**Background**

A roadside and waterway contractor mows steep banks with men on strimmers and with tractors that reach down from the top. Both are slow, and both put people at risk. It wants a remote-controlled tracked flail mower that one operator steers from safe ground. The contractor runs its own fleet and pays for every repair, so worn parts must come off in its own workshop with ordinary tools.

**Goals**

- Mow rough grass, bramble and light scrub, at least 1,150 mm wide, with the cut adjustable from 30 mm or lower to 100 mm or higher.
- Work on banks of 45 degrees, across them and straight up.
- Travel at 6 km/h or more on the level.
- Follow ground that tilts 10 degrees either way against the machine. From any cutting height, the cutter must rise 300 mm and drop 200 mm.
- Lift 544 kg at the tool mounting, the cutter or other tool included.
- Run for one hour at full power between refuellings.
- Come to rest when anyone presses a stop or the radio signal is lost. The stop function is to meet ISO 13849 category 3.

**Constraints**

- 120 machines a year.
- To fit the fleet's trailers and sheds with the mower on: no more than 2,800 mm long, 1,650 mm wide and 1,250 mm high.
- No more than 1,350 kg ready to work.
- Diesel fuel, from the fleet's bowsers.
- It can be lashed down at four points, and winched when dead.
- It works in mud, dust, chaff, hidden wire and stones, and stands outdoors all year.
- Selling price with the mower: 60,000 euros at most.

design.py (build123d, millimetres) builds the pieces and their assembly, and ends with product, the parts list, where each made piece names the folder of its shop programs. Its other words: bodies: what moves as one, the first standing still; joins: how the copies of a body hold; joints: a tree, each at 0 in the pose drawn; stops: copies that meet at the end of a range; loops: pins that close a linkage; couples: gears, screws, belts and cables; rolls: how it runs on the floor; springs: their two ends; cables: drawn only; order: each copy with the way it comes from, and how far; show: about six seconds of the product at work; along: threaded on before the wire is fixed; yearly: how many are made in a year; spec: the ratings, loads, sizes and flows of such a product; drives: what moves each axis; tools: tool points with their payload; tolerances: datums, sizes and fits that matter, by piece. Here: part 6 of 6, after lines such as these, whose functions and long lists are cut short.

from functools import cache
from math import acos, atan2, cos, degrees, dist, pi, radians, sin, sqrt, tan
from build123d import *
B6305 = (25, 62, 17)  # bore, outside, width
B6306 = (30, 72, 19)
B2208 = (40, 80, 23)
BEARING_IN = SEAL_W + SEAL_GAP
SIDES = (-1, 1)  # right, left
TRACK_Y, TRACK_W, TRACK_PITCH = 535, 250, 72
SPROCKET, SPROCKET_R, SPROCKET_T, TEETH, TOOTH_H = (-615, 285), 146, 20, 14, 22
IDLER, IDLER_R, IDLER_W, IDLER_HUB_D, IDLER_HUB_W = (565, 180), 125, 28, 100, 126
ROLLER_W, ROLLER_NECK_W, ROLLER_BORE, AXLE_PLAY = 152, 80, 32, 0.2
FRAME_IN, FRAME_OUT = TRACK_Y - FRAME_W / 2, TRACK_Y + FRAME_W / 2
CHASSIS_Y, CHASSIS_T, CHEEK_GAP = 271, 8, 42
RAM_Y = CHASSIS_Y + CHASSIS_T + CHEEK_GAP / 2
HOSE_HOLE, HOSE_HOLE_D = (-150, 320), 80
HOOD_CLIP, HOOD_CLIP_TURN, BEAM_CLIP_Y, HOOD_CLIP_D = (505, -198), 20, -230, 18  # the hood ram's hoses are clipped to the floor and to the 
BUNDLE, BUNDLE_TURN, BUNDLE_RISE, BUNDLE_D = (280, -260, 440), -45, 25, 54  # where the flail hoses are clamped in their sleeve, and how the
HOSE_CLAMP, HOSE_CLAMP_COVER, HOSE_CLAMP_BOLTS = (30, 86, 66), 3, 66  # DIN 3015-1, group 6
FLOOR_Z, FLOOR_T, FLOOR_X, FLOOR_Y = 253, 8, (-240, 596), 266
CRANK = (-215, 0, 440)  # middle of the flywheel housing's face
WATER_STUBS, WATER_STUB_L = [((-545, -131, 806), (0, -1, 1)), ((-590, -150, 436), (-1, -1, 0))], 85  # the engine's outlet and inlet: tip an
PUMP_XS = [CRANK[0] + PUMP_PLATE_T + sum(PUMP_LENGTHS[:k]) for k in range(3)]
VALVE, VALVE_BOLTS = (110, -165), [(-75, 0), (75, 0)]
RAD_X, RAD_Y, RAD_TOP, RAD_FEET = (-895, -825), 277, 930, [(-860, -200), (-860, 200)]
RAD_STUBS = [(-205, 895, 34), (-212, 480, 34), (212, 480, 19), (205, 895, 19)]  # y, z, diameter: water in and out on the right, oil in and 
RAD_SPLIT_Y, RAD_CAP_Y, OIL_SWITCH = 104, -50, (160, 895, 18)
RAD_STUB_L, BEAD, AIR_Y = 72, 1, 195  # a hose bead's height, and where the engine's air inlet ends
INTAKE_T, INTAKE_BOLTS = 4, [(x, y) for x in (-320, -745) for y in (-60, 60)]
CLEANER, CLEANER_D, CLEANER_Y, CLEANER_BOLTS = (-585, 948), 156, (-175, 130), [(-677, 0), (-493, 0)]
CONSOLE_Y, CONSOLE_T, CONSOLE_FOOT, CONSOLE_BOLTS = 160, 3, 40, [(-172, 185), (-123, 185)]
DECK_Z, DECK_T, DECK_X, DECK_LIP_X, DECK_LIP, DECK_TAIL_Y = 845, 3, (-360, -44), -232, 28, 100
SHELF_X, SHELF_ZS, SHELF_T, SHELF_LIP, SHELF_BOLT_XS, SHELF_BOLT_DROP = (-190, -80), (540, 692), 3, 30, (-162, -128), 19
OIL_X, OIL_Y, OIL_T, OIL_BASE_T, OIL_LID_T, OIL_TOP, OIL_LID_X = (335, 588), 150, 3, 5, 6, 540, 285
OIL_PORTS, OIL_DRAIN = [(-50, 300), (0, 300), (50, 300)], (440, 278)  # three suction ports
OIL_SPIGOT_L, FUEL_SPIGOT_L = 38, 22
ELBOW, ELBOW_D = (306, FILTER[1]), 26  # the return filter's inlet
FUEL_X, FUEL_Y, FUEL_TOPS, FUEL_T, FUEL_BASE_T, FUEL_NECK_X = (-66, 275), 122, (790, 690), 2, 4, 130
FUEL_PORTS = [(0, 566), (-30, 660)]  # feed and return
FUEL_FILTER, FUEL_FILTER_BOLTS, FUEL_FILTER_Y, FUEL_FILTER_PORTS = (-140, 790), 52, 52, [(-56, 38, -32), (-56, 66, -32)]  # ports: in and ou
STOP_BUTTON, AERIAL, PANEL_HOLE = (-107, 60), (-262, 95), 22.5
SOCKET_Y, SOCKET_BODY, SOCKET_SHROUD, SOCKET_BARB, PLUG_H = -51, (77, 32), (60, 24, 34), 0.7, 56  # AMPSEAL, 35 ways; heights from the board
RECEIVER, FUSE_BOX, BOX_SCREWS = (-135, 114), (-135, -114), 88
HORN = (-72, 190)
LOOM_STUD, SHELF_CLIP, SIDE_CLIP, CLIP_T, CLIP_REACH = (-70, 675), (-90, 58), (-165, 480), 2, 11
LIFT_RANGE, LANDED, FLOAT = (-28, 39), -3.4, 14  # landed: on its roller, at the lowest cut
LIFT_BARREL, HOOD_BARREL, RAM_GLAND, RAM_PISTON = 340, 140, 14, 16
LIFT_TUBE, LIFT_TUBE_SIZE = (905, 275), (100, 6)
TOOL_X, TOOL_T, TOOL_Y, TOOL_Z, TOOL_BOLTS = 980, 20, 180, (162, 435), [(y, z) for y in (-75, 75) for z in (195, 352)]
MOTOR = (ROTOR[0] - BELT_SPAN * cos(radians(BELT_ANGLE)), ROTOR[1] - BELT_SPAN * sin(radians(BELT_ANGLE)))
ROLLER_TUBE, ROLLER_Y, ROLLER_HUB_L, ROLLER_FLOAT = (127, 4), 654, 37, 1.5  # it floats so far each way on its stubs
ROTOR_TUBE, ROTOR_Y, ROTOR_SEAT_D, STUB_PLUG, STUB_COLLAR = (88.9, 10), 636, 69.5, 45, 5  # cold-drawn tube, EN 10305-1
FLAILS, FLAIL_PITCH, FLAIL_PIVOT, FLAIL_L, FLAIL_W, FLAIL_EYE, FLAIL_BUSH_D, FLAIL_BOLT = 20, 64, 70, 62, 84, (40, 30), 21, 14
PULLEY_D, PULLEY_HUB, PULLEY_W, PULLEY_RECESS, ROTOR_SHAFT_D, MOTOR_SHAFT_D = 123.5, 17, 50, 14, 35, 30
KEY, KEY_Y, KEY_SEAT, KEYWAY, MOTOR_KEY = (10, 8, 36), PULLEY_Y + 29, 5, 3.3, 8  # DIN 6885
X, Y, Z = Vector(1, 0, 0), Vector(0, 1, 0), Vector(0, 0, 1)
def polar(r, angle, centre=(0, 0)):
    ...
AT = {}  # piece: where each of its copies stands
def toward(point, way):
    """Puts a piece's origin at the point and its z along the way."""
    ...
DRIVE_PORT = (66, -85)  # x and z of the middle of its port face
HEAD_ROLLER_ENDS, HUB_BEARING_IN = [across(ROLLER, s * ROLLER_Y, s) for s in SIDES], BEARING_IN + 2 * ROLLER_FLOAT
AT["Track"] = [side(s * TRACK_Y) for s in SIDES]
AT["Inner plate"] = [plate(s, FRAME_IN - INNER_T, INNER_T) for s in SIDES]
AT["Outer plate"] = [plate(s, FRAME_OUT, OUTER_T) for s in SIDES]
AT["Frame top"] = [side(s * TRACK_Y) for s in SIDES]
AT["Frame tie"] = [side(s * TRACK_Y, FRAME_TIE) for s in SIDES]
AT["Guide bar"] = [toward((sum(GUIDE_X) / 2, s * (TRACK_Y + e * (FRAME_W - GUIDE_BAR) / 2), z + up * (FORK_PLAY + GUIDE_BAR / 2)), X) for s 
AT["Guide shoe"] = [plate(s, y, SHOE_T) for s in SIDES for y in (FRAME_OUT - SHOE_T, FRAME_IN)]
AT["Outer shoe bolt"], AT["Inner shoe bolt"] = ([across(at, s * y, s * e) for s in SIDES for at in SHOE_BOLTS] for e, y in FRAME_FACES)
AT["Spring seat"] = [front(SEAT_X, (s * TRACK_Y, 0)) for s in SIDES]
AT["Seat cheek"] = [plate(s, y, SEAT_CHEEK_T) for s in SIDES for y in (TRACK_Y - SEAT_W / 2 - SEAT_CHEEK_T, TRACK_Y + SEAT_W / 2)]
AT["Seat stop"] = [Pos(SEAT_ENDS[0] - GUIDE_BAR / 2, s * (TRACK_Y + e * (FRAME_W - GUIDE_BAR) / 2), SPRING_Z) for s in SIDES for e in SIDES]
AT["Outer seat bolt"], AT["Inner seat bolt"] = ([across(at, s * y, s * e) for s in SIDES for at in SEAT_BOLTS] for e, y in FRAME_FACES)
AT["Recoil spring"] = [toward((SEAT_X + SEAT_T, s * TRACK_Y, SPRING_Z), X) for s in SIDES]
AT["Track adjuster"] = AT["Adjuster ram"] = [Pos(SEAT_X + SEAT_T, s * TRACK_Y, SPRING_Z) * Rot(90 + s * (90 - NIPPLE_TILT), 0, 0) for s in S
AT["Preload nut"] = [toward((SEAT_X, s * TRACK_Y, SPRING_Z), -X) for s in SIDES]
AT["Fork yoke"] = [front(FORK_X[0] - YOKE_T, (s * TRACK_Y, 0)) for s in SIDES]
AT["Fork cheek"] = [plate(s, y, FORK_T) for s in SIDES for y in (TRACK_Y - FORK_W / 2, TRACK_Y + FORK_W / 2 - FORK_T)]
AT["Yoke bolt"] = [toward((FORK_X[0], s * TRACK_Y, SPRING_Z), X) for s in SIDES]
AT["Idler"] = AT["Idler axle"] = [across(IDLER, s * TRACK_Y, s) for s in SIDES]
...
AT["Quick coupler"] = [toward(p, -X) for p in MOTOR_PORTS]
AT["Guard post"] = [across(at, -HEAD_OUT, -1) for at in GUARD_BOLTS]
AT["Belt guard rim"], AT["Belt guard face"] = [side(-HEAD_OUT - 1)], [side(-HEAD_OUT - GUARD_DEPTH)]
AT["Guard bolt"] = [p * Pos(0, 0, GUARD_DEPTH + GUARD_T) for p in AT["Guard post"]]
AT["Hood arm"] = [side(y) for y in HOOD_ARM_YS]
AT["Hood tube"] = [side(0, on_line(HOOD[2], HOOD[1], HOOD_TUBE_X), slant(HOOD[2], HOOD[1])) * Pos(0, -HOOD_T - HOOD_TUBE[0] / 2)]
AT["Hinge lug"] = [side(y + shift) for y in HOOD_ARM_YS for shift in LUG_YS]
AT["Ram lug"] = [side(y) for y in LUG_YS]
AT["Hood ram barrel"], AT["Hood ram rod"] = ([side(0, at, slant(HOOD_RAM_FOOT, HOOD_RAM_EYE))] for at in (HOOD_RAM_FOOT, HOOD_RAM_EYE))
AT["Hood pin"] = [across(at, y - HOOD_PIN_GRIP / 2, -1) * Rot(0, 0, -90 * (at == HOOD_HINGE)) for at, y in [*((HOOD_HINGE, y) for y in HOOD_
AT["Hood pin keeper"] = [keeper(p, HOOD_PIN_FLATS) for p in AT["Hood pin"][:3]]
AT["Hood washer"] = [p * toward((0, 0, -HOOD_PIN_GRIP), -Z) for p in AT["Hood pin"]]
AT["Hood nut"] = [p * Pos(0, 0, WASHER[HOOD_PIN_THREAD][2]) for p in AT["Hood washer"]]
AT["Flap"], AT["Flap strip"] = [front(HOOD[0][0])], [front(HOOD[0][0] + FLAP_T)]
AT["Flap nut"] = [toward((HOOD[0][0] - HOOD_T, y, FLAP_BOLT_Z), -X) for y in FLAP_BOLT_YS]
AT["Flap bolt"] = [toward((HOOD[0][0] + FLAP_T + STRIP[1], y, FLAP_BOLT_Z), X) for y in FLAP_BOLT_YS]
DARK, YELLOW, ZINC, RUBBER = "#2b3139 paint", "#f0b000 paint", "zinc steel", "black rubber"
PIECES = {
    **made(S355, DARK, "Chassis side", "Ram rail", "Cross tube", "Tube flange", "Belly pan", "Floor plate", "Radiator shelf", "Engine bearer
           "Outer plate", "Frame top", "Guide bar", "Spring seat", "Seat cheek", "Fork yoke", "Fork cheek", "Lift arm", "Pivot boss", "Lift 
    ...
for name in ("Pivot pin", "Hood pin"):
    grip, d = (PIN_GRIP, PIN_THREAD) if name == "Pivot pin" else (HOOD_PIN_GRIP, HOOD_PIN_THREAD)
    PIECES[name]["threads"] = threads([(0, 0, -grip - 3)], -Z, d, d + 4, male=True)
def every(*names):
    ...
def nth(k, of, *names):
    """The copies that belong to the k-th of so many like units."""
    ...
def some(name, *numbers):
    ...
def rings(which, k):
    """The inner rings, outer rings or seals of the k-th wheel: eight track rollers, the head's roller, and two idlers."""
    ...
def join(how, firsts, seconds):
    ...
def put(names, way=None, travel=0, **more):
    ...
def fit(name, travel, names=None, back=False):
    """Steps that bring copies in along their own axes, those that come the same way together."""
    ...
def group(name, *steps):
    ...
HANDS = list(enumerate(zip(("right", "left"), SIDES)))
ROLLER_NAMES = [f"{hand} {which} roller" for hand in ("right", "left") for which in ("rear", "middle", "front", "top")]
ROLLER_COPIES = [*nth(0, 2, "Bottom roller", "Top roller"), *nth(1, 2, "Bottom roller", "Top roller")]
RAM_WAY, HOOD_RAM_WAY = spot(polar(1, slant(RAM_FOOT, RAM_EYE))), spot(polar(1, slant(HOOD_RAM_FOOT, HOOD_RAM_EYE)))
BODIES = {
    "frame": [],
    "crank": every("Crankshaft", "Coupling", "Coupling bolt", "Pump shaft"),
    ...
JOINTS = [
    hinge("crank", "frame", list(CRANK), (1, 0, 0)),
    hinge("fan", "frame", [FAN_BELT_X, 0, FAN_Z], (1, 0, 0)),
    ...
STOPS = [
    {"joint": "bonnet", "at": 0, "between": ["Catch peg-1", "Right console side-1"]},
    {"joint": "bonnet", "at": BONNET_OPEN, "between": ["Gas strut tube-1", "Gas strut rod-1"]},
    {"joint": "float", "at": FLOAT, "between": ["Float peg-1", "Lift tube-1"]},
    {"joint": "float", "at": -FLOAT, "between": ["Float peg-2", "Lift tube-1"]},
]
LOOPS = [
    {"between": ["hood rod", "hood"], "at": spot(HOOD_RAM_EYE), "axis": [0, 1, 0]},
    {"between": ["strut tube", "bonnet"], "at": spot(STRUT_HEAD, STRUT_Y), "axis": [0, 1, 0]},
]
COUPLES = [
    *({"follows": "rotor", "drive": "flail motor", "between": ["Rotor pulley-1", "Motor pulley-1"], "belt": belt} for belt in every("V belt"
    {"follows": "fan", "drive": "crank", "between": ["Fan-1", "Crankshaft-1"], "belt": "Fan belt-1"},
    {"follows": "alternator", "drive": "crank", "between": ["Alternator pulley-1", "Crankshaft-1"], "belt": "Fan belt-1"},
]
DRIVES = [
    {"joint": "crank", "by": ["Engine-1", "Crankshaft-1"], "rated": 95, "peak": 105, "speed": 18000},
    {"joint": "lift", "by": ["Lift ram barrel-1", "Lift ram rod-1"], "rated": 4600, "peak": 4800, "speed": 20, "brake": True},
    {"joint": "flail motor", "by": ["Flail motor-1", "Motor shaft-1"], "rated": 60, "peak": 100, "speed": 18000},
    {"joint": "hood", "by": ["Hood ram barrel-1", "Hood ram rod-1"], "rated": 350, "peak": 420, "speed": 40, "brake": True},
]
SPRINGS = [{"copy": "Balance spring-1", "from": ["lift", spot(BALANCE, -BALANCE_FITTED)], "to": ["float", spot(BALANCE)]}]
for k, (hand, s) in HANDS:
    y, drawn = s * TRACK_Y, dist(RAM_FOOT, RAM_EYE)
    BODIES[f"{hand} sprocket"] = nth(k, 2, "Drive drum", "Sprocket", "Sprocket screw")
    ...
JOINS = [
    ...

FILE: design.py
    *([plate, keeper, "weld"] for plate, keeper in zip(some("Ram rail", 1, 2, 1) + ["Chassis side-2"], every("Pin keeper"))),
    *([lug, keeper, "weld"] for lug, keeper in zip(some("Hinge lug", 1, 3) + ["Ram lug-1"], every("Hood pin keeper"))),
    *join("weld", every("Fan shroud"), every("Fan ring")),
    *join("press", every("Fan shroud"), every("Clinch nut")),
    *([side, stud, "press"] for side, stud in zip(every("Right console side", "Left console side"), every("Loom stud"))),
    *join("weld", every("Chaff screen"), every("Screen strap")),
    *join("weld", every("Silencer guard"), every("Guard end")),
    *join("weld", every("Oil tank wall"), every("Oil tank base", "Oil tank back", "Oil tank lid", "Hinge boss", "Drain boss")),
    *join("weld", every("Oil tank lid"), ["Oil tank pad-1", "Strut lug-1"]),
    *join("weld", every("Oil tank back"), every("Oil tank base", "Oil tank lid", "Oil spigot")),
    *join("weld", every("Fuel tank wrap"), every("Fuel tank base", "Fuel tank side", "Filler neck", "Fuel spigot")),
    *join("weld", every("Fuel tank base"), every("Fuel tank side")),
    *join("weld", ["Fuel spigot-1"], every("Fuel pick-up")),
    *join("weld", every("Bonnet"), every("Nose bar", "Catch peg") + ["Strut lug-2"]),
    *join("weld", every("Lift tube"), every("Lift arm", "Float sleeve", "Spring post")),
    *([plate, peg, "weld"] for plate, peg in zip(every("Spring post", "Spring lug"), every("Spring peg"))),
    *join("press", every("Float sleeve"), every("Float bush")),
    *join("weld", every("Tool plate"), every("King pin", "Float peg", "Hitch beam", "Spring lug")),
    *join("weld", every("Head shell"), every("Drive end plate", "Tail end plate", "Head rib", "Beam rest", "Torque tube", "Wire trap", "Hinge lug", "Ram lug")),
    *join("weld", every("Mount plate"), every("Head rib", "Torque tube")),
    *join("weld", every("Drive end plate"), every("Guard post", "Jack lug")),
    *join("weld", every("Motor plate"), every("Jack pad")),
    *join("weld", every("Belt guard face"), every("Belt guard rim")),
    *join("weld", every("Hood"), every("Hood tube", "Hood arm", "Hood lever")),

    *join("weld", every("Rotor tube"), every("Drive stub", "Tail stub", "Flail lug", "Balance weight")),  # straightened, ground between centres, and balanced with its flails in two planes to ISO 21940 G16
    *join("weld", every("Roller tube"), every("Roller hub")),
    *(link for k, axle in enumerate(every("Roller axle")) for link in join("press", [axle], nth(k, 8, "Roller spacer"))),
    *(link for k, roller in enumerate(ROLLER_COPIES) for link in join("press", [roller], rings("outer", k) + rings("seal", k))),
]
for k, _ in HANDS:
    one = lambda *names: nth(k, 2, *names)
    JOINS += [
        *([tube, flange, "weld"] for tube, flange in zip(every("Cross tube"), one("Tube flange"))),
        *join("weld", one("Chassis side"), one("Engine bearer")),
        *join("weld", one("Frame top", "Frame tie"), one("Inner plate", "Outer plate")),
        *join("weld", one("Skid"), one("Skid sole")),
        *join("weld", one("Inner plate"), one("Guide bar")[:2] + one("Seat stop")[:1]),
        *join("weld", one("Outer plate"), one("Guide bar")[2:] + one("Seat stop")[1:]),
        *join("press", one("Idler"), rings("outer", 9 + k) + rings("seal", 9 + k)),
        *join("press", one("Idler axle"), one("Idler spacer")),
        *join("weld", one("Torque tube"), [("Drive end plate-1", "Tail end plate-1")[k], *one("Head rib", "Beam rest")]),
        *join("weld", one("Fork yoke"), one("Fork cheek")),
        *join("weld", one("Spring seat"), one("Seat cheek")),
        *join("weld", one("Lift arm"), one("Pivot boss")),
        *join("press", one("Pivot boss"), one("Pivot bush")),
        *join("press", one("Lift arm"), one("Eye bush")),
        [("Drive stub-1", "Tail stub-1")[k], *one("Rotor bearing inner"), "press"],
        *join("press", one("Roller hub"), [rings("outer", 8)[k], rings("seal", 8)[k]]),
    ]


# ---- Order of assembly
def bearings(k):
    """A wheel's two bearings and their seals, each pressed in from its own side."""
    return [step for end, s in enumerate(SIDES) for step in (put([rings("inner", k)[end], rings("outer", k)[end]], Y * s, 40), put(rings("seal", k)[end], Y * s, 20))]


def pinned(name, washer, nut, *numbers):
    return [*fit(name, 100, some(name, *numbers)), *fit(washer, 30, some(washer, *numbers)), *fit(nut, 30, some(nut, *numbers))]


def track_unit(k, hand, s):
    """A track frame is built up on the bench, then bolted to the cross tubes."""
    one, out = lambda *names: nth(k, 2, *names), Y * s
    steps = [
        put(one("Frame top")),
        group(f"{hand} inner side", put(one("Inner plate")), put(one("Guide bar")[:2] + one("Seat stop")[:1], out, 30)), put(f"@{hand} inner side", -out, 50), put(one("Frame tie"), out, 30),
        group(f"{hand} outer side", put(one("Outer plate")), put(one("Guide bar")[2:] + one("Seat stop")[1:], -out, 30)), put(f"@{hand} outer side", out, 50),
        group(f"{hand} seat", put(one("Spring seat")), put(one("Seat cheek")[0], -out, 20), put(one("Seat cheek")[1], out, 20)), put(f"@{hand} seat", -Z, 160),
        put(one("Outer seat bolt"), out, 30), put(one("Inner seat bolt"), -out, 30), put(one("Recoil spring"), X, 790),
        group(f"{hand} tensioner",
              group(f"{hand} fork", put(one("Fork yoke")), put(one("Fork cheek"), X, 30)), put(f"@{hand} fork"),
              put(one("Track adjuster", "Adjuster ram"), -X, 30), put(one("Yoke bolt"), X, 45),
              group(f"{hand} idler", put(one("Idler")), *bearings(9 + k), put(one("Idler axle"), out, 170), *fit("Idler spacer", 35, one("Idler spacer"))),
              put(f"@{hand} idler", X, 200), put(one("Axle set screw"), -Z, 25)),
        put(f"@{hand} tensioner", X, 900), put(one("Preload nut"), -X, 115),
        put(one("Guide shoe"), -Z, 70), put(one("Outer shoe bolt"), out, 30), put(one("Inner shoe bolt"), -out, 30),
    ]
    for n in range(4 * k, 4 * k + 4):
        washers, bolts = some("Axle washer", 2 * n + 1, 2 * n + 2), some("Axle bolt", 2 * n + 1, 2 * n + 2)
        steps += [
            group(ROLLER_NAMES[n], put(ROLLER_COPIES[n]), *bearings(n), put(nth(n, 8, "Roller axle"), Y, 170), *fit("Roller spacer", 25, nth(n, 8, "Roller spacer"))),
            put(f"@{ROLLER_NAMES[n]}", Z if n % 4 == 3 else -Z, 100), *fit("Axle washer", 15, washers), *fit("Axle bolt", 40, bolts),
        ]
    steps += [put(one("Drive motor", "Drive drum"), out, 320), *fit("Drive bolt", 130, one("Drive bolt")), put(one("Sprocket"), out, 130), *fit("Sprocket screw", 130, one("Sprocket screw"))]
    return [group(f"{hand} track frame", *steps), put(f"@{hand} track frame", out, 150), *fit("Frame washer", 15, one("Frame washer")), *fit("Frame bolt", 30, one("Frame bolt")),
            put(one("Track"), in_place="opened")]  # the track is endless, and goes over the idler with the grease let out and the fork pushed back


ORDER = [
    # Chassis
    put(every("Cross tube")), put("Chassis side-1", -Y, 170), put("Chassis side-2", Y, 170), put("Belly pan-1", -Z, 300), put("Floor plate-1", Z, 200), put("Battery tray-1", Z, 200),
    put(every("Engine bearer"), Z, 180), put("Radiator shelf-1", Z, 30), put("Ram rail-1", -Y, 120), put("Ram rail-2", Y, 120), *fit("Tube flange", 30, back=True),
    put(some("Pin keeper", 1, 3, 4), -Y, 20), put("Pin keeper-2", Y, 20), put(some("Lashing eye", 1, 2), Z, 30), put("Lashing eye-3", -Y, 20), put("Lashing eye-4", Y, 20), put("Hose post-1", Z, 30),
    # Lift
    group("lift frame", put("Lift tube-1"), put("Float sleeve-1", X, 140), put("Lift arm-1", -Y, 30), put("Lift arm-2", Y, 30), *fit("Pivot boss", 50),
          put("Spring post-1", Z, 30), put("Spring peg-1", Y, 20), *fit("Pivot bush", 50), *fit("Eye bush", 30), *fit("Float bush", 70)),
    put("@lift frame", X, 150), *pinned("Pivot pin", "Pin washer", "Pin nut", 1, 2),
    *(put(nth(k, 2, "Lift ram barrel", "Lift ram rod"), Z, 120) for k, _ in HANDS), *pinned("Pivot pin", "Pin washer", "Pin nut", 3, 4, 5, 6),
    # Track units
    *(step for k, (hand, s) in HANDS for step in track_unit(k, hand, s)),
    # Power pack
    put(every("Engine mount"), Z, 30), *(put(nth(k, 2, "Mount nut"), path=[[0, 0, -25], [0, -s * 120, 0], [0, 0, 300]]) for k, (_, s) in HANDS),
    put(every("Grommet"), in_place="opened"),  # the grommets are folded into their holes
    group("power pack", put(every("Engine", "Crankshaft", "Fan", "Alternator pulley", "Fan belt cover")), put("Fan belt-1", in_place="opened"),  # it is endless, and comes on the engine, under its cover
          put("Coupling-1", X, 60), *fit("Coupling bolt", 60), put("Pump plate-1", X, 30), *fit("Plate bolt", 40),
          put(every("Track pump", "Pump shaft"), X, 70), *fit("Pump bolt", 32, some("Pump bolt", 1, 2)), put("Flail pump-1", X, 30), *fit("Pump bolt", 32, some("Pump bolt", 3, 4)),
          put("Gear pump-1", X, 30), *fit("Gear pump bolt", 32)),
    put("@power pack", Z, 300), put(some("Mount bolt", 1, 2), path=[[0, 0, 35], [460, 0, 0], [0, 0, 700]]), *fit("Mount bolt", 35, some("Mount bolt", 3, 4)),
    # Cooling pack
    group("cooling pack", put("Fan shroud-1"), put("Fan ring-1", -X, 100), *fit("Clinch nut", 10), put("Radiator-1", -X, 120), *fit("Shroud bolt", 20)),
    put("@cooling pack", -X, 250), *fit("Radiator bolt", 30),
    group("screen", put("Chaff screen-1"), *fit("Screen strap", 20)), put("@screen", -X, 60), *fit("Strap bolt", 25),
    *fit("Grille spacer", 15), *(put(nth(k, 2, "Fan grille"), path=[[11.5, 0, 0], [0, s * 300, 0]]) for k, (_, s) in HANDS),
    *(put(nth(k, 2, "Grille bolt"), path=[[25, 0, 0], [0, s * 150, 0]]) for k, (_, s) in HANDS),
    *(step for k, (hand, s) in HANDS for step in (
        group(f"{hand} fan guard", put(nth(k, 2, "Fan guard")), put(nth(k, 2, "Belt screen"), Y * s, 45), put(nth(k, 2, "Screen bolt"), Y * s, 20), put(nth(k, 2, "Screen nut"), -Y * s, 15)),
        put(f"@{hand} fan guard", path=[[0, 0, 65], [0, s * 80, 0]]))), *fit("Fan guard bolt", 20),
    # Exhaust
    put("Silencer-1", -Y, 150), *fit("Exhaust bolt", 22),
    group("muff", put("Silencer guard-1"), *fit("Guard end", 20)), put("@muff", -Y, 120), *fit("Shield bolt", 20, some("Shield bolt", 1, 2, 3, 4)),
    put("Heat shield-1", path=[[0, 0, 5], [0, -20, 0], [0, 0, 130]]), *fit("Shield bolt", 20, every("Shield bolt")[4:]),
    put("Right side guard-1", -Y, 45), put("Left side guard-1", Y, 45), *fit("Side guard bolt", 20),
    # Valves, battery, oil tank
    put("Valve block-1", Z, 250), *fit("Valve bolt", 25), put("Horn-1", Z, 200), *fit("Horn bolt", 20),
    put("Battery-1", Z, 260), put("Battery clamp-1", Z, 40), *fit("Battery bolt", 230), *fit("Battery terminal", 25), *fit("Battery isolator", 25), put(["Hose clip-1", "Hood hose clip-1"], Z, 20),
    *fit("Hose clip bolt", 15, some("Hose clip bolt", 1, 2)), *fit("Hose clamp", 20), *fit("Hose clamp bolt", 85),
    group("oil tank", put("Oil tank base-1"), put("Oil tank wall-1", Z, 30), put("Oil tank back-1", -X, 30), *fit("Oil spigot", 20), put("Oil tank lid-1", Z, 30), *fit("Hinge boss", 20), *fit("Drain boss", 20),
          put(["Oil tank pad-1", "Strut lug-1"], Z, 20), *fit("Drain plug", 20), put("Return filter-1", Z, 160), *fit("Filter bolt", 25), put("Breather-1", Z, 130)),
    put("@oil tank", path=[[25, 0, 0], [0, 0, 300]]), *fit("Tank bolt", 20), put("Accumulator-1", Z, 320), *fit("Accumulator bolt", 20),
    # Console, fuel tank, electrics
    *(step for k, (hand, s) in HANDS for step in (
        group(f"{hand} console", put(f"{hand.capitalize()} console side-1"), put(nth(k, 2, "Loom stud"), Y * s, 20)), put(f"@{hand} console", Z, 600))), *fit("Console bolt", 20),
    group("lower shelf", put("Console shelf-1"), put(every("Receiver", "Fuse box"), Z, 20), *fit("Box screw", 20), *fit("Box nut", 15, nth(0, 2, "Box nut")),
          put("Battery cable clip-1", -Z, 20), put("Clip bolt-1", -Z, 20), put("Clip nut-3", Z, 15)),
    put("@lower shelf", Z, 340), *fit("Shelf bolt", 20, some("Shelf bolt", 1, 2, 5, 6)),
    *(put(nth(2 * k, 4, "Shelf nut"), path=[[0, -s * 15, 0], [130, 0, 0], [0, 0, 300]]) for k, (_, s) in HANDS),
    put("Battery cable clip-2", -Y, 20), put("Clip bolt-2", -Y, 20), put("Clip nut-4", path=[[0, 15, 0], [130, 0, 0], [0, 0, 300]]),
    group("fuel tank", put("Fuel tank base-1"), put("Fuel tank wrap-1", Z, 30), *fit("Fuel spigot", 20), put("Fuel pick-up-1", -Y, 140),
          put("Fuel tank side-1", -Y, 30), put("Fuel tank side-2", Y, 30), *fit("Filler neck", 20), *fit("Fuel cap", 25)),
    put("@fuel tank", Z, 310), *fit("Fuel tank bolt", 20), put(every("Fuel tank nut"), path=[[0, 0, -12], [80, 0, 0], [0, -350, 0]]),
    group("controller", put("Controller case-1"), *fit("Board post", 40), group("board", put("Controller board-1"), *fit("Controller socket", 10)), put("@board", Z, 40), *fit("Board screw", 40),
          put(every("Controller gasket", "Socket gasket"), Z, 25), *fit("Gasket stop", 10), put("Controller lid-1", Z, 25), *fit("Lid screw", 20), *fit("Socket screw", 20)),
    group("upper shelf", put("Console shelf-2"), put("@controller", Z, 20), *fit("Case screw", 30), *fit("Box nut", 15, nth(1, 2, "Box nut"))),
    put("@upper shelf", Z, 190), *fit("Shelf bolt", 20, some("Shelf bolt", 3, 4, 7, 8)),
    *(put(nth(2 * k + 1, 4, "Shelf nut"), path=[[0, -s * 15, 0], [0, 0, -20], [160, 0, 0], [0, 0, 300]]) for k, (_, s) in HANDS),
    put("Fuel filter-1", Y, 30), *fit("Fuel filter bolt", 25), *fit("Fuel filter nut", 15), *fit("Loom plug", 20),
    *fit("Twin loom clip", 13), *fit("Loom clip", 13), *fit("Clip nut", 15, some("Clip nut", 1, 2)),
    put(every("Latch body", "Latch spindle"), -Y, 30), *fit("Panel nut", 25, ["Panel nut-1"]),
    group("deck", put("Deck-1"), put("Stop button-1", Z, 55), *fit("Panel nut", 50, ["Panel nut-2"]), put("Aerial-1", Z, 15), *fit("Aerial nut", 15)),
    put("@deck", Z, 60), *fit("Deck bolt", 20), *fit("Deck nut", 15),
    # Air intake and bonnet
    put("Cleaner shelf-1", Z, 100), *fit("Stay bolt", 20), put(every("Air cleaner", "Cleaner clip"), Z, 100), *fit("Intake bolt", 25, some("Intake bolt", 5, 6)),
    put("Intake hood-1", Z, 280), *fit("Intake bolt", 25, some("Intake bolt", 1, 2, 3, 4)),
    *(put(copy, path=[[0, 0, -12], [0, 150 - y, 0], [0, 0, 400]]) for copy, (_, y) in zip(every("Intake nut"), INTAKE_BOLTS + CLEANER_BOLTS)),
    group("bonnet", put("Bonnet-1"), put("Nose bar-1", X, 30), put(every("Catch peg"), -X, 60), put("Strut lug-2", -Z, 40), put("Nose panel-1", X, 60), *fit("Nose screw", 15),
          put(every("Gas strut tube", "Gas strut rod"), -Y, 20), put("Strut screw-2", -Y, 25)),
    put("@bonnet", path=[[60, 0, 0], [0, 0, 400]]), *fit("Hinge bush", 15), *fit("Hinge bolt", 30),
    put("Strut screw-1", path=[[0, -123, 0], [-260, 0, 0], [0, 0, -70], [0, -300, 0]]),
    *(put(copy, path=[[0, 13, 0], [0, 0, -45], [100, 0, 0], [0, -12, 0], [0, 0, -260], [0, -300, 0]]) for copy in every("Latch hook", "Hook screw")),
    # Tool plate
    group("hitch", put("Tool plate-1"), put("King pin-1", X, 170), put(every("Float peg"), -X, 30), put("Hitch beam-1", X, 30), put("Spring lug-1", -X, 30), put("Spring peg-2", -Y, 20)),
    put("@hitch", X, 170), *fit("King washer", 20), *fit("King bolt", 50), put("Balance spring-1", Z, 90), put("Hood hose clip-2", Z, 20), put("Hose clip bolt-3", Z, 15),
    # Flail head
    group("head",
          put("Head shell-1"), put("Wire trap-1", X, 30), put("Drive end plate-1", -Y, 30), put("Tail end plate-1", Y, 30), put(every("Head rib"), -X, 110), put("Mount plate-1", -X, 30),
          put(every("Torque tube"), -X, 70), put(every("Beam rest"), Z, 120), put(every("Hinge lug", "Ram lug"), Z, 60), put(every("Hood pin keeper"), -Y, 20), *fit("Guard post", 20), put("Jack lug-1", -Y, 20),
          put("Jack screw-1", path=[list(AT["Jack screw"][0].z_axis.direction * 45), [0, -90, 0]]), put("Jack nut-1", path=[list(AT["Jack nut"][0].z_axis.direction * 30), [0, -90, 0]]),
          group("rotor", put("Rotor tube-1"), put("Drive stub-1", -Y, 60), put("Tail stub-1", Y, 60),
                *(put(nth(k, FLAILS, "Flail lug"), place.x_axis.direction, 40) for k, place in enumerate(FLAIL_PLACES)),
                *(step for k, place in enumerate(FLAIL_PLACES) for step in (
                    group(f"flail {k + 1}", put(nth(k, FLAILS, "Flail")), put(nth(k, FLAILS, "Flail bush"), Y, 40)), put(f"@flail {k + 1}", place.x_axis.direction, 60))),
                *(put(nth(k, FLAILS, name), path=[list(move) for draw, lift in legs for move in (place.z_axis.direction * draw, place.x_axis.direction * lift)])
                  for k, place in enumerate(FLAIL_HEADS) for name, legs in (("Flail bolt", [(68, 20), (16, 100)]), ("Flail nut", [(-18, 120)]))),
                *(put(copy, place.x_axis.direction, 30) for copy, place in zip(every("Balance weight"), AT["Balance weight"]))),
          put("@rotor", path=[[0, -11, 0], [0, 0, -300]]), put("Slot plate-1", -Z, 110),
          group("drive bearing", put("Drive housing-1"), put(nth(0, 2, "Rotor bearing inner", "Rotor bearing outer"), Y, 40), put("Circlip-1", Y, 20)), put("@drive bearing", -Y, 100),
          put(nth(1, 2, "Rotor bearing inner", "Rotor bearing outer"), Y, 40), put("Shaft washer-2", Y, 25), put("Shaft bolt-2", Y, 45), put("Tail housing-1", Y, 70),
          *fit("Housing bolt", 30), put(every("Flail motor", "Motor shaft"), path=[[0, 66, 0], [0, 0, 200]]),
          group("motor plate", put("Motor plate-1"), put("Jack pad-1", -Y, 30)), put("@motor plate", -Y, 70), *fit("Motor washer", 200),

          *(put(copy, path=[[0, 48, 0], [0, 0, 120] if z > MOTOR[1] else [-120, 0, 0]]) for copy, (_, z) in zip(every("Motor bolt"), MOTOR_BOLTS)), *fit("Quick coupler", 25),
          put("Key-1", X, 15), put(every("Rotor pulley", "Motor pulley"), -Y, 70), put(some("Shaft washer", 1, 3), -Y, 25), put(some("Shaft bolt", 1, 3), -Y, 45),
          put(every("V belt"), in_place="opened"),  # they are endless, and go on with the motor slid in
          group("head roller", put("Roller tube-1"), *fit("Roller hub", 40), *bearings(8), *fit("Roller stub", 40)),
          *(step for k, (hand, s) in HANDS for step in (group(f"{hand} skid", put(nth(k, 2, "Skid")), put(nth(k, 2, "Skid sole"), -Z, 30)), put(f"@{hand} skid", Y * s, 80))),
          *fit("Skid washer", 15), *fit("Skid bolt", 25), put("@head roller", -Z, 120),
          *fit("Axle washer", 15, some("Axle washer", 17, 18)), *fit("Axle bolt", 40, some("Axle bolt", 17, 18)),
          group("belt guard", put("Belt guard face-1"), put("Belt guard rim-1", Y, 20)), put("@belt guard", -Y, 90), *fit("Guard bolt", 25),
          group("hood", put("Hood-1"), put("Hood tube-1", -Z, 60), put(every("Hood arm", "Hood lever"), Z, 30), put("Flap-1", X, 20), put("Flap strip-1", X, 20), *fit("Flap bolt", 30), *fit("Flap nut", 15)),
          put("@hood", X, 200), put(every("Hood ram barrel", "Hood ram rod"), Z, 80), *pinned("Hood pin", "Hood washer", "Hood nut", 1, 2, 4),
          put("Hood pin-3", path=[[0, -60, 0], [0, 0, 100]]), put("Hood washer-3", Y, 25), put("Hood nut-3", Y, 25)),
    put("@head", X, 150), *(put(copy, path=[[-41, 0, 0], [0, 0, 300]] if z > LIFT_TUBE[1] else [[-115, 0, 0], [0, 0, -300]]) for copy, (_, z) in zip(every("Hitch bolt"), TOOL_BOLTS)),
]

# ---- Hoses and cables
# Supply: 12 V from the 45 Ah battery and the 40 A alternator. Minus is the engine, which the earth leads meet at the pump plate; the isolator is on the minus post.
#   Starter rail, 250 A: battery plus, 25 mm2, to the starter's stud, which the alternator feeds.
#   Feed, 30 A: from the fuse on the plus post, 6 mm2, to the fuse box.
#   Coil rail, 15 A: from the fuse box, 3 x 1.25 mm2, through the stop button and then the receiver's two stop relays in series, to three pins of the controller.
#   Logic rail, 3 A: from the fuse box to the controller, which passes it on to the receiver and makes its own 5 V, 0.1 A, from it.
# The stop button, the transmitter's stop and a lost signal each open the coil rail, whatever the controller does: the pumps centre, the spring brakes close,
# the load-holding valves lock the rams, the feed pump stops, and the fuel actuator's spring stops the engine.
# Controller: one 35-way plug, 8 A a pin. Each output is a high-side switch with its own resettable fuse, 2.6 A, and is read back; a lead chafed to earth turns its coil off.
#   Right pump loom: forward coils of the right track, left track and flail pumps, 1.5 A each, PWM.
#   Left pump loom: their reverse coils, and the horn, 2 A.
#   Valve loom: lift, hood and spare spools, two coils each, lift float and brake release, 1.5 A each.
#   Engine loom: fuel actuator (throttle and stop) 1 A, PWM, and starter relay 0.5 A; inputs from the oil pressure switch, the water temperature sender
#     and the alternator's speed terminal, by which the track pumps are swung back when the engine lugs. The oil cooler's switch lies across the sender, on two cores:
#     hot oil reads as hot water, sounds the horn, stops the flail and shows on the transmitter.
#   Receiver loom: the coil rail, the receiver's supply, CAN, which brings the sticks and the tilt sensor, and the fuel feed pump, 1 A. The fan runs off the engine's belt.
# Oil: each track pump and its motor, and the flail pump and its motor, make a closed circuit, which a charge pump tops up from the tank.
# The track pump's 20 bar of charge pressure lifts the brakes through the release valve. The motors' cases drain through the pumps' cases into the valve block's tank gallery.
# The gear pump feeds the spools that work the rams. All the oil that comes back, 40 L/min from the cases and 13 from the spools, goes through the cooler and the filter to the tank.
# In float the head rides on its roller, and the accumulator holds the rams' lifting side at 20 bar, which keeps the idlers on the ground up a bank.
# Fuel: pick-up, cock, water separator and filter, feed pump, injection pump, and back to the tank. Cable ties, and the fittings that lie out of sight, are left undrawn


def run(d, finish, *points):
    """Each point is a place, a heading, and its body if that isn't the frame."""
    return {"d": d, "finish": finish, "through": [[p[2] if len(p) > 2 else "frame", [round(v, 1) for v in p[0]], list(p[1])] for p in points]}


def hose(d, *points):
    return run(d, RUBBER, *points)


def wire(d, *points):
    return run(d, "black plastic", *points)


def crimped(d, finish, *points):
    """A hose, and the steel ferrule at its far end."""
    *before, (end, way, body) = points
    ferrule = [(Vector(end) - Vector(way) * FERRULE_L, way, body), (end, way, body)]
    return [run(d, finish, *before, *ferrule), run(d + 3, ZINC, *ferrule)]


def clamped(d, first, last, *points):
    """A hose that is pushed so far over a spigot at its first and last point, with a worm-drive clamp behind each bead. At 0 it ends in a screwed fitting."""
    points, clamps = list(points), []
    for k, reach in ((0, -first), (-1, last)):
        if reach:
            tip, way = Vector(points[k][0]), Vector(points[k][1]).normalized()
            back = way * (1 if reach > 0 else -1)
            points.insert(len(points) if k else 0, (tip + way * reach, way))
            clamps.append(run(d + 2, ZINC, (tip + back * CLAMP[0], back), (tip + back * CLAMP[1], back)))
    return [hose(d, *points), *clamps]


def pump_port(pump, z, s, rise):
    return (PUMP_XS[pump] + z, s * 80, CRANK[2] + rise)


def drain_port(pump, end, s):
    return (PUMP_XS[pump] + (TRACK_DRAINS, FLAIL_DRAINS)[pump][end], s * 66, CRANK[2] - 36)


def inlet_port(pump):
    return (drain_port(pump, 0, 0)[0] + 20, 0, CRANK[2] - 75)


def tank_port(k):
    return (OIL_X[0] - OIL_SPIGOT_L, *OIL_PORTS[k])


def fuel_port(k):
    return (FUEL_X[0] - FUEL_SPIGOT_L, *FUEL_PORTS[k])


def rad_port(k):
    return (RAD_X[1] + RAD_STUB_L, *RAD_STUBS[k][:2])


def valve_port(spool, s, rise):
    return (VALVE[0] + 40 * (spool - 1), VALVE[1] + 48 * s, FLOOR_Z + rise)


def brake_port(s, rise=58):
    return (VALVE[0] - 66, VALVE[1] + 26 * s, FLOOR_Z + rise)


def filter_port(k):
    return (AT["Fuel filter"][0] * Pos(*FUEL_FILTER_PORTS[k])).position


def ram_port(place, x, up, z=0):
    return tuple((place * Pos(x, up, z)).position)


def to_track_motor(s, rise):
    """The last points of a hose: through the grommet, above its neighbours by rise, to the motor's port face."""
    return [((HOSE_HOLE[0], s * (CHASSIS_Y + CHASSIS_T / 2), HOSE_HOLE[1] + rise), (-0.7, s, -0.15)), ((-270, s * 352, SPROCKET[1] + 1.2 * rise + 22), (-1, s * 0.2, -0.08)),
            ((SPROCKET[0] + DRIVE_PORT[0], s * (FRAME_IN + DRIVE_PORT[1]), SPROCKET[1] + 1.2 * rise), -X)]


def through_clip(clip, d, way, aside=0):
    """In and out of a P-clip's ring."""
    middle = (clip * Pos(CLIP_REACH + d / 2 + aside, 0, CLIP_T + d / 2)).position
    return [(middle + way * 7 * s, way) for s in SIDES]


def in_sleeve(r, angle):
    """The points of a hose that lies r off the sleeve's middle, so many degrees up from its right."""
    return [(Vector(at) + Vector(way).cross(Z).normalized().rotate(Axis((0, 0, 0), way), twist - angle) * r, way, body) for at, way, body, twist in ARCH]


def from_controller(k):
    """Where a loom leaves the plug."""
    return (AT["Loom plug"][0] * Pos(9 * (k - 2.5), 0, PLUG_H)).position, Z


def coil(pump, z, s):
    return (PUMP_XS[pump] + z, s * 72, CRANK[2] + 52)


LIFT_PORTS, HOOD_PORTS = ram_ports(LIFT_BARREL, LIFT_OPEN - LIFT_SHUT), ram_ports(HOOD_BARREL, HOOD_LONG - HOOD_SHORT)
FUSE_SOCKETS, RECEIVER_SOCKETS = ([Vector(x, y + shift, SHELF_ZS[0] + height + 10) for shift in (-20, 20)] for (x, y), height in ((FUSE_BOX, 54), (RECEIVER, 42)))
PLUS, MINUS = (AT[name][0].position for name in ("Battery terminal", "Battery isolator"))
FERRULE_L, CLAMP = 22, (7, 16)  # a clamp's edges, from the tip of its spigot
BUNDLE_WAY = AT["Hose clamp"][0].x_axis.direction
ARCH = [*((Vector(BUNDLE) + BUNDLE_WAY * s * HOSE_CLAMP[0] / 2, BUNDLE_WAY, "frame", 0) for s in SIDES),  # of the flail hoses' sleeve: place, heading, body, and how far the bundle has turned
        ((575, -522, 668), (1, -0.2, -0.25), "float", 30), ((695, -520, 580), (1, 0.15, -1.2), "float", 65)]
SWEPT_TAILS = [((place * Pos(SWEEP_END)).position, (place * toward(SWEEP_END, -SWEEP_WAY)).z_axis.direction, "float") for place in AT["Quick coupler"]]

CABLES = [
    # Track drives: flow and return, case drain, brake release
    *(hose(20, (pump_port(0, z, s, rise), Y * s), ((x - lane / 2, s * 165, CRANK[2] + rise - 8), (-0.55, s, -0.3)), *to_track_motor(s, lane))
      for s, z, x in zip(SIDES, TRACK_SECTIONS[::-1], (-38, -86)) for rise, lane in ((-32, 0), (0, 21))),
    *(hose(9, (drain_port(0, 0, s), Y * s), ((-116, s * 165, 358), (-0.1, s, -0.6)), *to_track_motor(s, -16)) for s in SIDES),
    hose(9, (brake_port(-1), -X), ((-60, -212, 300), (-1, -0.3, -0.1)), *to_track_motor(-1, -27)),
    hose(9, (brake_port(1), -X), ((-50, -105, 296), (-1, 0.8, -0.15)), ((-92, 40, 290), (-0.1, 1, 0)), ((-98, 165, 310), (-0.2, 1, 0.05)), *to_track_motor(1, -27)),
    hose(9, ((PUMP_XS[0] + CHARGE_PORT, -66, CRANK[2] - 36), -Y), ((-140, -112, 365), (0.2, -0.2, -1)), ((-80, -122, 290), (1, -0.15, -0.4)), ((-20, -136, 279), (1, -0.1, 0)), (brake_port(1, 28), X)),
    # Flail drive: flow and return, case drain, sleeve. The bundle stands free for 750 between its clamp and the swept tails.
    *(hose(24, (port, -Y), (port - Y * FERRULE_L, -Y), *in_sleeve(12.5, angle), tail)
      for tail, rise, angle in zip(SWEPT_TAILS, (0, -32), (90, -90)) for port in [Vector(pump_port(1, FLAIL_SECTIONS[0], -1, rise))]),
    hose(9, (drain_port(1, 0, -1), -Y), ((145, -190, 406), (0.7, -1, 0)), *in_sleeve(18, 0), ((790, -506, 450), (1, 0, -1), "float"),
         ((900, -506, MOTOR[1] + 20), X, "float"), ((MOTOR_PORTS[0][0], -506, MOTOR[1] + 20), X, "float")),
    run(BUNDLE_D, "#17181a fabric", *in_sleeve(0, 0)),
    *(run(29, ZINC, (port, -Y), (port - Y * FERRULE_L, -Y)) for rise in (-32, 0) for port in [Vector(pump_port(1, FLAIL_SECTIONS[0], -1, rise))]),
    # Lift rams
    *(each for x, rise, lead, aside in zip(LIFT_PORTS, (52, 24), (0, 14), (5.5, -5.5)) for each in crimped(
        11, "#b08a55 rubber", (valve_port(1, -1, rise), -Y), *through_clip(AT["Hose clip"][0], 22, -X, aside), ((-30 - lead, -252 - aside, 335), (-0.1, 0, 1)), ((-20 - lead, -262, 400), (0.4, -0.3, 1)),
        ((40, -292 - lead, 432 + lead / 2), (1, -0.2, 0)), ((150 + 4 * lead, -RAM_Y - lead * 1.3, 392), (1, 0, -0.35 + lead / 70)), (ram_port(AT["Lift ram barrel"][0], x - 9, 37), RAM_WAY, "right ram"))),

    *(hose(11, (valve_port(1, 1, rise), Y), ((125 + lead, -45, FLOOR_Z + 10), (0.5, 1, -0.1)), ((226 + lead, 110, FLOOR_Z + 10), (0.3, 1, 0.1)), *rest) for rise, lead, rest in (
        (52, 0, [((235, 215, 335), (0, 1, 0.6)), (ram_port(AT["Lift ram barrel"][1], LIFT_PORTS[0], 37, 9), Y, "left ram")]),
        (24, 16, [((247, 205, 345), (0, 1, 1)), ((285, 285, 392), (1, 0.5, 0)), (ram_port(AT["Lift ram barrel"][1], LIFT_PORTS[1] - 9, 37), RAM_WAY, "left ram")]))),
    hose(13, (valve_port(2, 1, 24), Y), ((175, -45, FLOOR_Z + 10), (0.7, 1, -0.1)), ((290, 110, FLOOR_Z + 10), (0.5, 1, 0)), ((AT["Accumulator"][0] * Pos(*ACCUMULATOR_PORT)).position, Y)),
    # Hood ram: a free loop of 630 between the clips, inboard of the lift arm
    *(hose(9, (valve_port(2, -1, rise), -Y), ((190, -248, FLOOR_Z + rise - 2), X), ((305, -191, FLOOR_Z + 22 - 2 * aside), X), ((420, -222 - aside, FLOOR_Z + 12), (1, -0.2, 0)),
           *through_clip(AT["Hood hose clip"][0], HOOD_CLIP_D, Vector(*polar(1, HOOD_CLIP_TURN)), aside), ((775, -100 - aside, 385), (1, -0.3, 0.8), "lift"),
           *((at, way, "float") for at, way in through_clip(AT["Hood hose clip"][1], HOOD_CLIP_D, X, aside)), (ram_port(AT["Hood ram barrel"][0], x, 27, 9), Y, "hood ram"))
      for x, rise, aside in zip(HOOD_PORTS, (52, 24), (-4.5, 4.5))),
    # Suction, and the pumps' case drains; the short ones are moulded to their bends
    *clamped(26, 28, 0, (tank_port(0), -X), ((30, -45, 298), (-1, 0.15, -0.05)), (inlet_port(0), Z)),
    *clamped(26, 28, 0, (tank_port(1), -X), ((200, 0, 294), -X), (inlet_port(1), Z)),
    *clamped(26, 28, 0, (tank_port(2), -X), ((232, 95, 335), (-0.1, 0.8, 0.7)), ((268, 118, 398), (0.4, -0.5, 0.6)), ((PUMP_XS[2] + 58, 52, CRANK[2] - 28), -Y)),
    hose(18, (drain_port(0, 1, 1), Y), ((67, 104, CRANK[2] - 36), X), (drain_port(1, 0, 1), -Y)),
    hose(22, ((PUMPS[1] * Pos(*CASE_OUTLET)).position, -Z), (valve_port(2, 1, 52), -Y)),
    # Pressure, and return through the cooler and the filter
    hose(16, ((PUMP_XS[2] + 58, -52, CRANK[2] - 28), -Y), ((278, -150, 360), (-0.2, -0.4, -1)), ((VALVE[0] + 58, VALVE[1], 292), -X)),
    *clamped(26, 0, 28, ((VALVE[0] - 58, VALVE[1], 292), -X), ((-45, -160, 269), (-1, 0.2, -0.08)), ((-140, -55, 268), (-0.15, 1, 0)), ((-156, 50, 268), (-0.3, 1, 0)), ((-240, 145, 272), (-1, 0.25, 0.1)),
             ((-390, 160, 310), (-1, 0.1, 0.5)), ((-540, 208, 405), (-1, 0.2, 0.6)), (rad_port(2), -X)),
    *clamped(26, 28, 0, (rad_port(3), X), ((-620, 250, 880), (1, 0.2, -0.35)), ((-330, 222, 628), (1, -0.05, -0.9)), ((-215, 228, 530), (1, 0.2, -0.7)), ((-80, 272, 470), (1, 0.2, -0.3)),
             ((190, 282, 448), X), ((302, 150, 438), (0.1, -1, 0)), ((*ELBOW, OIL_TOP - 20), Z)),
    # Water, in moulded hoses whose bends take up the engine's movement; air; fuel feed and return
    *clamped(42, 28, 28, WATER_STUBS[0], ((-575, -196, 872), (-1, -0.6, 0.7)), ((-660, -206, 894), -X), (rad_port(0), -X)),
    *clamped(42, 28, 28, WATER_STUBS[1], ((-675, -207, 464), (-1, -0.2, 0.45)), (rad_port(1), -X)),
    *clamped(58, 20, 20, ((CLEANER[0], AIR_Y, CLEANER[1] - 70), -Z), ((CLEANER[0], AIR_Y, CRANK[2] + 345), -Z)),
    *clamped(13, 17, 0, (fuel_port(0), -X), ((-165, 14, 612), (-1, 0.3, 0.8)), ((-245, 110, 680), (-0.3, 1, 0.6)), ((-245, 190, 745), (0.5, 0.6, 0.6)), (filter_port(0), X)),
    hose(13, (filter_port(1), -X), ((-300, 222, 690), (-1, -0.2, -0.8)), ((-430, 175, 622), (-1, -0.3, -0.2)), ((-535, 150, 610), -X)),
    *clamped(13, 17, 0, (fuel_port(1), -X), ((-215, -5, 672), (-1, 0.5, 0.4)), ((-305, 78, 782), (-1, 0.3, 0.5)), ((-406, 86, 795), -X)),
    # Battery, starter and alternator
    wire(10, (PLUS + Z * 26, Z), ((-32, 122, 528), (-1, -0.8, 0.1)), *through_clip(AT["Battery cable clip"][0], 10, -Y), ((-76, -70, 528), (-0.05, -1, -0.1)), ((-78, -126, 496), (-0.1, -1, -0.6)), ((-118, -171, 480), (-1, -0.2, 0.1)),
         *through_clip(AT["Battery cable clip"][1], 10, AT["Battery cable clip"][1].y_axis.direction), ((-215, -184, 526), (-1, -0.2, 0.5)), ((-330, -160, 548), -X)),
    wire(10, (MINUS + Vector(0, -15, 13), -Y), ((150, 113, 466), -X), ((-60, 116, 466), -X), ((PUMP_XS[0], 120, 470), -X)),
    wire(7, ((-585, -175, 575), X), ((-465, -155, 548), X)),
    # Fuse box: feed and earth; the coil rail through the stop button to the receiver; logic rail and earth to the controller
    wire(7, (PLUS + Vector(-13, 42, 17), -X), ((-44, 160, 492), (0, -1, 0.3)), ((-44, 70, 524), (-0.1, -1, 0.1)), ((-54, -108, 522), -Y), ((-68, -143, 555), (-0.3, 0, 1)), ((-100, -138, 640), (-1, 0, 0.3)), (FUSE_SOCKETS[0] + X * 6, -Z)),
    wire(7, ((PUMP_XS[0], -30, 590), X), ((-172, -62, 612), (0, -1, 0.6)), ((-168, -122, 636), (0.8, -1, 0)), (FUSE_SOCKETS[0] - X * 6, -Z)),
    wire(7, (FUSE_SOCKETS[1] + X * 6, Z), ((-165, -70, 660), (-1, 0.4, 0.3)), ((-208, -45, 710), (0, 0.3, 1)), ((-170, 20, 762), (1, 1, 0.1)), ((STOP_BUTTON[0] - 4, STOP_BUTTON[1], DECK_Z - 48), Z)),
    wire(7, ((STOP_BUTTON[0] + 4, STOP_BUTTON[1], DECK_Z - 48), -Z), ((-125, 100, 750), (-1, 1, -0.3)), ((-200, 120, 715), (-0.5, 0, -1)), ((-175, 104, 648), (1, -0.2, -0.2)), (RECEIVER_SOCKETS[0] + X * 6, -Z)),
    wire(7, from_controller(1), ((-156, -82, 796), (-0.3, -1, 0)), ((-196, -128, 730), (-0.4, -0.1, -1)), ((-185, -112, 655), (1, 0.3, -0.5)), (FUSE_SOCKETS[1] - X * 6, -Z)),
    # Receiver, aerial and fuel feed pump
    wire(9, from_controller(2), ((-145, -15, 800), (-0.2, 1, 0)), ((-180, 120, 760), (-0.5, 0.7, -0.7)), ((-212, 140, 685), (0, -0.1, -1)), ((-170, 136, 636), (1, -0.1, -0.1)), (RECEIVER_SOCKETS[1], -Z)),
    wire(4, (RECEIVER_SOCKETS[0] - X * 6, Z), ((-170, 88, 622), (-1, 0, 0.3)), ((-235, 80, 720), (-0.4, 0.1, 1)), ((*AERIAL, DECK_Z - 12), Z)),
    wire(4, (from_controller(2)[0] + Vector(-5, 8, 0), Z), ((-160, -10, 790), (-0.5, 1, 0)), ((-204, 150, 800), (0, 1, 0.1)), ((-170, 205, 828), (1, 0.4, 0.1)), ((FUEL_FILTER[0], CONSOLE_Y + CONSOLE_T + FUEL_FILTER_Y, FUEL_FILTER[1] + 18), -Z)),
    # Pump looms and horn
    *(wire(d, from_controller(k), *over, ((-86, s * 151, 711), (1, s * 0.2, -0.5)), *clip, ((-54, s * 148, 550), (0, -s * 0.1, -1)), (coil(0, TRACK_SECTIONS[0], s), -Y * s))
      for k, s, d, over, clip in ((5, -1, 7, [((-114, -80, 794), -Y), ((-116, -125, 745), (0.1, -0.5, -1))], through_clip(AT["Twin loom clip"][0], 15, -Z, -4)),
                                  (3, 1, 8, [((-130, -20, 797), Y), ((-130, 112, 765), (0.1, 1, -0.7))], through_clip(AT["Loom clip"][0], 8, -Z)))),
    *(wire(5, (Vector(a) + X * 8, Y * s), ((Vector(a) + Vector(b)) / 2 + Y * s * 22, X), (Vector(b) - X * 8, -Y * s))
      for s in SIDES for coils in [[*(coil(0, z, s) for z in TRACK_SECTIONS), coil(1, FLAIL_SECTIONS[0], s)]] for a, b in zip(coils, coils[1:])),
    wire(4, (Vector(coil(0, TRACK_SECTIONS[0], 1)) - X * 8, Y), ((-105, 98, 478), (-1, 0.1, -0.7)), ((-138, 102, 400), -Z), ((-115, 140, 335), (0.6, 1, -0.6)), ((HORN[0], HORN[1] + 33, FLOOR_Z + 55), Y)),
    # Valve loom
    wire(8, from_controller(4), ((-124, -88, 802), -Y), ((-130, -140, 765), (0.1, -0.4, -1)), ((-100, -151, 730), (1, 0, -0.2)), ((-66, -151, 718), (1, 0, -0.8)), *through_clip(AT["Twin loom clip"][0], 15, -Z, 3.5),
         ((0, -150, 530), (0.4, 0, -1)), ((VALVE[0] - 44, VALVE[1], FLOOR_Z + 112), -Z)),
    *(wire(4, ((VALVE[0] + 46, VALVE[1] + 12 * s, FLOOR_Z + 112), Z), ((VALVE[0] + 58, VALVE[1] + 15 * s, FLOOR_Z + 123), X), ((VALVE[0] + 72, VALVE[1] + 26 * s, FLOOR_Z + 67), -Z)) for s in SIDES),
    *(wire(5, ((VALVE[0] + x + 4, VALVE[1], FLOOR_Z + 112), Z), ((VALVE[0] + x + 20, VALVE[1], FLOOR_Z + 128), X), ((VALVE[0] + x + 36, VALVE[1], FLOOR_Z + 112), -Z)) for x in (-40, 0)),
    # Engine loom: to the starter's relay, on to the alternator and the fuel actuator, and from there to the oil pressure switch, the temperature sender and the oil cooler's switch
    wire(7, from_controller(0), ((-185, -60, 793), (-1, -0.3, 0)), ((-224, -95, 745), (-0.3, -0.4, -1)), ((-245, -122, 665), (-0.6, -0.1, -1)), ((-320, -128, 612), (-1, -0.3, -0.5)), ((-360, -150, 566), -Z)),
    wire(4, ((-400, -150, 566), Z), ((-440, -150, 590), -X), ((-585, -150, 580), -X)),
    wire(6, ((-380, -150, 566), Z), ((-335, -122, 632), (1, 0.3, 0.4)), ((-285, 0, 640), Y), ((-310, 135, 600), (-0.7, 1, -0.4)), ((-467, 150, 575), -X)),
    wire(4, ((-467, 150, 562), X), ((-445, 156, 535), -Z), ((-495, 158, 490), (-1, 0, -0.6)), ((-525, 136, 460), -Y)),
    wire(4, ((-490, 150, 591), Z), ((-540, 128, 648), (-1, 0, 0.2)), ((-665, 135, 685), (-1, 0.2, 0.8)), ((-685, 122, 730), -Y)),
    wire(4, ((-685, 122, 736), Y), ((-672, 156, 775), (0.2, 0.3, 1)), ((-690, 160, 870), (-0.5, 0, 1)), ((RAD_X[1] + RAD_STUB_L, *OIL_SWITCH[:2]), -X)),
]


def fits(*features):
    """Each feature is a point on a seat or journal, and the band round its size as drawn."""
    return {"general": "ISO 2768-mK", "features": [{"at": at, "size": band, "ra": 0.8} for at, band in features]}


ROTOR_JOURNAL = ([B2208[0] / 2, 0, BEARING_Y + B2208[2] / 2], "js6")

TOLERANCES = {
    **{name: fits(*(([size[1] / 2, 0, s * (width / 2 - BEARING_IN - size[2] / 2)], "JS6") for s in SIDES))
       for name, width, size in (("Bottom roller", ROLLER_W, B6305), ("Top roller", ROLLER_W, B6305), ("Idler", IDLER_HUB_W, B6306))},
    **{name: fits(([-d / 2, 0, PULLEY_HUB], "H7")) for name, d in (("Rotor pulley", ROTOR_SHAFT_D), ("Motor pulley", MOTOR_SHAFT_D))},
    "Roller hub": fits(([B6305[1] / 2, 0, -HUB_BEARING_IN - B6305[2] / 2], "JS6")),
    **{name: fits(([B2208[1] / 2, 0, -B2208[2] / 2], "H7")) for name in ("Drive housing", "Tail housing")},
    "Rotor tube": fits(*(([ROTOR_SEAT_D / 2, 0, z], "H7") for z in (STUB_PLUG / 2, 2 * ROTOR_Y - STUB_PLUG / 2))),
    "Drive stub": fits(ROTOR_JOURNAL, ([-ROTOR_SHAFT_D / 2, 0, KEY_Y], "js7")),
    "Tail stub": fits(ROTOR_JOURNAL),
}

RUN = 1200
RUN_TURN = 360 * RUN / (TEETH * TRACK_PITCH)

product = {
    "name": "Remote-controlled tracked flail mower",
    "yearly": 120,
    "pieces": PIECES,
    "bodies": BODIES,
    "joins": JOINS,
    "joints": JOINTS,
    "stops": STOPS,
    "loops": LOOPS,
    "couples": COUPLES,
    "springs": SPRINGS,
    "drives": DRIVES,
    "tools": [{"on": "Tool plate-1", "at": [TOOL_X, 0, TOOL_BOLTS[1][1]], "payload_kg": 344}],  # the lift's 544 kg, less the head
    "tolerances": TOLERANCES,
    "rolls": {"along": [1, 0, 0], "wheels": []},
    "cables": CABLES,
    "order": ORDER,
    "show": [
        {"move": {"lift": 30, "crank": 720}, "seconds": 1.2},
        {"move": {"float": 8, "hood": 55, "flail motor": 360}, "seconds": 1},
        {"move": {"float": 0, "hood": 0, "flail motor": 1080}, "seconds": 1},
        {"move": {"lift": LANDED, "flail motor": 1800}, "seconds": 1},
        {"move": {"roll": RUN, "right sprocket": RUN_TURN, "left sprocket": RUN_TURN, "head roller": degrees(2 * RUN / ROLLER_TUBE[0]), "flail motor": 3600, "crank": 2880}, "seconds": 2.5, "steady": True},
    ],
    "spec": {
        "grams": 1200000,
        "volts": 12,
        "use": "vehicle, outdoor",
        "loads": [{"on": "Tool plate-1", "newtons": 5340, "way": [0, 0, -1]}, {"joint": "rotor", "newton_metres": 105}],
    },
}
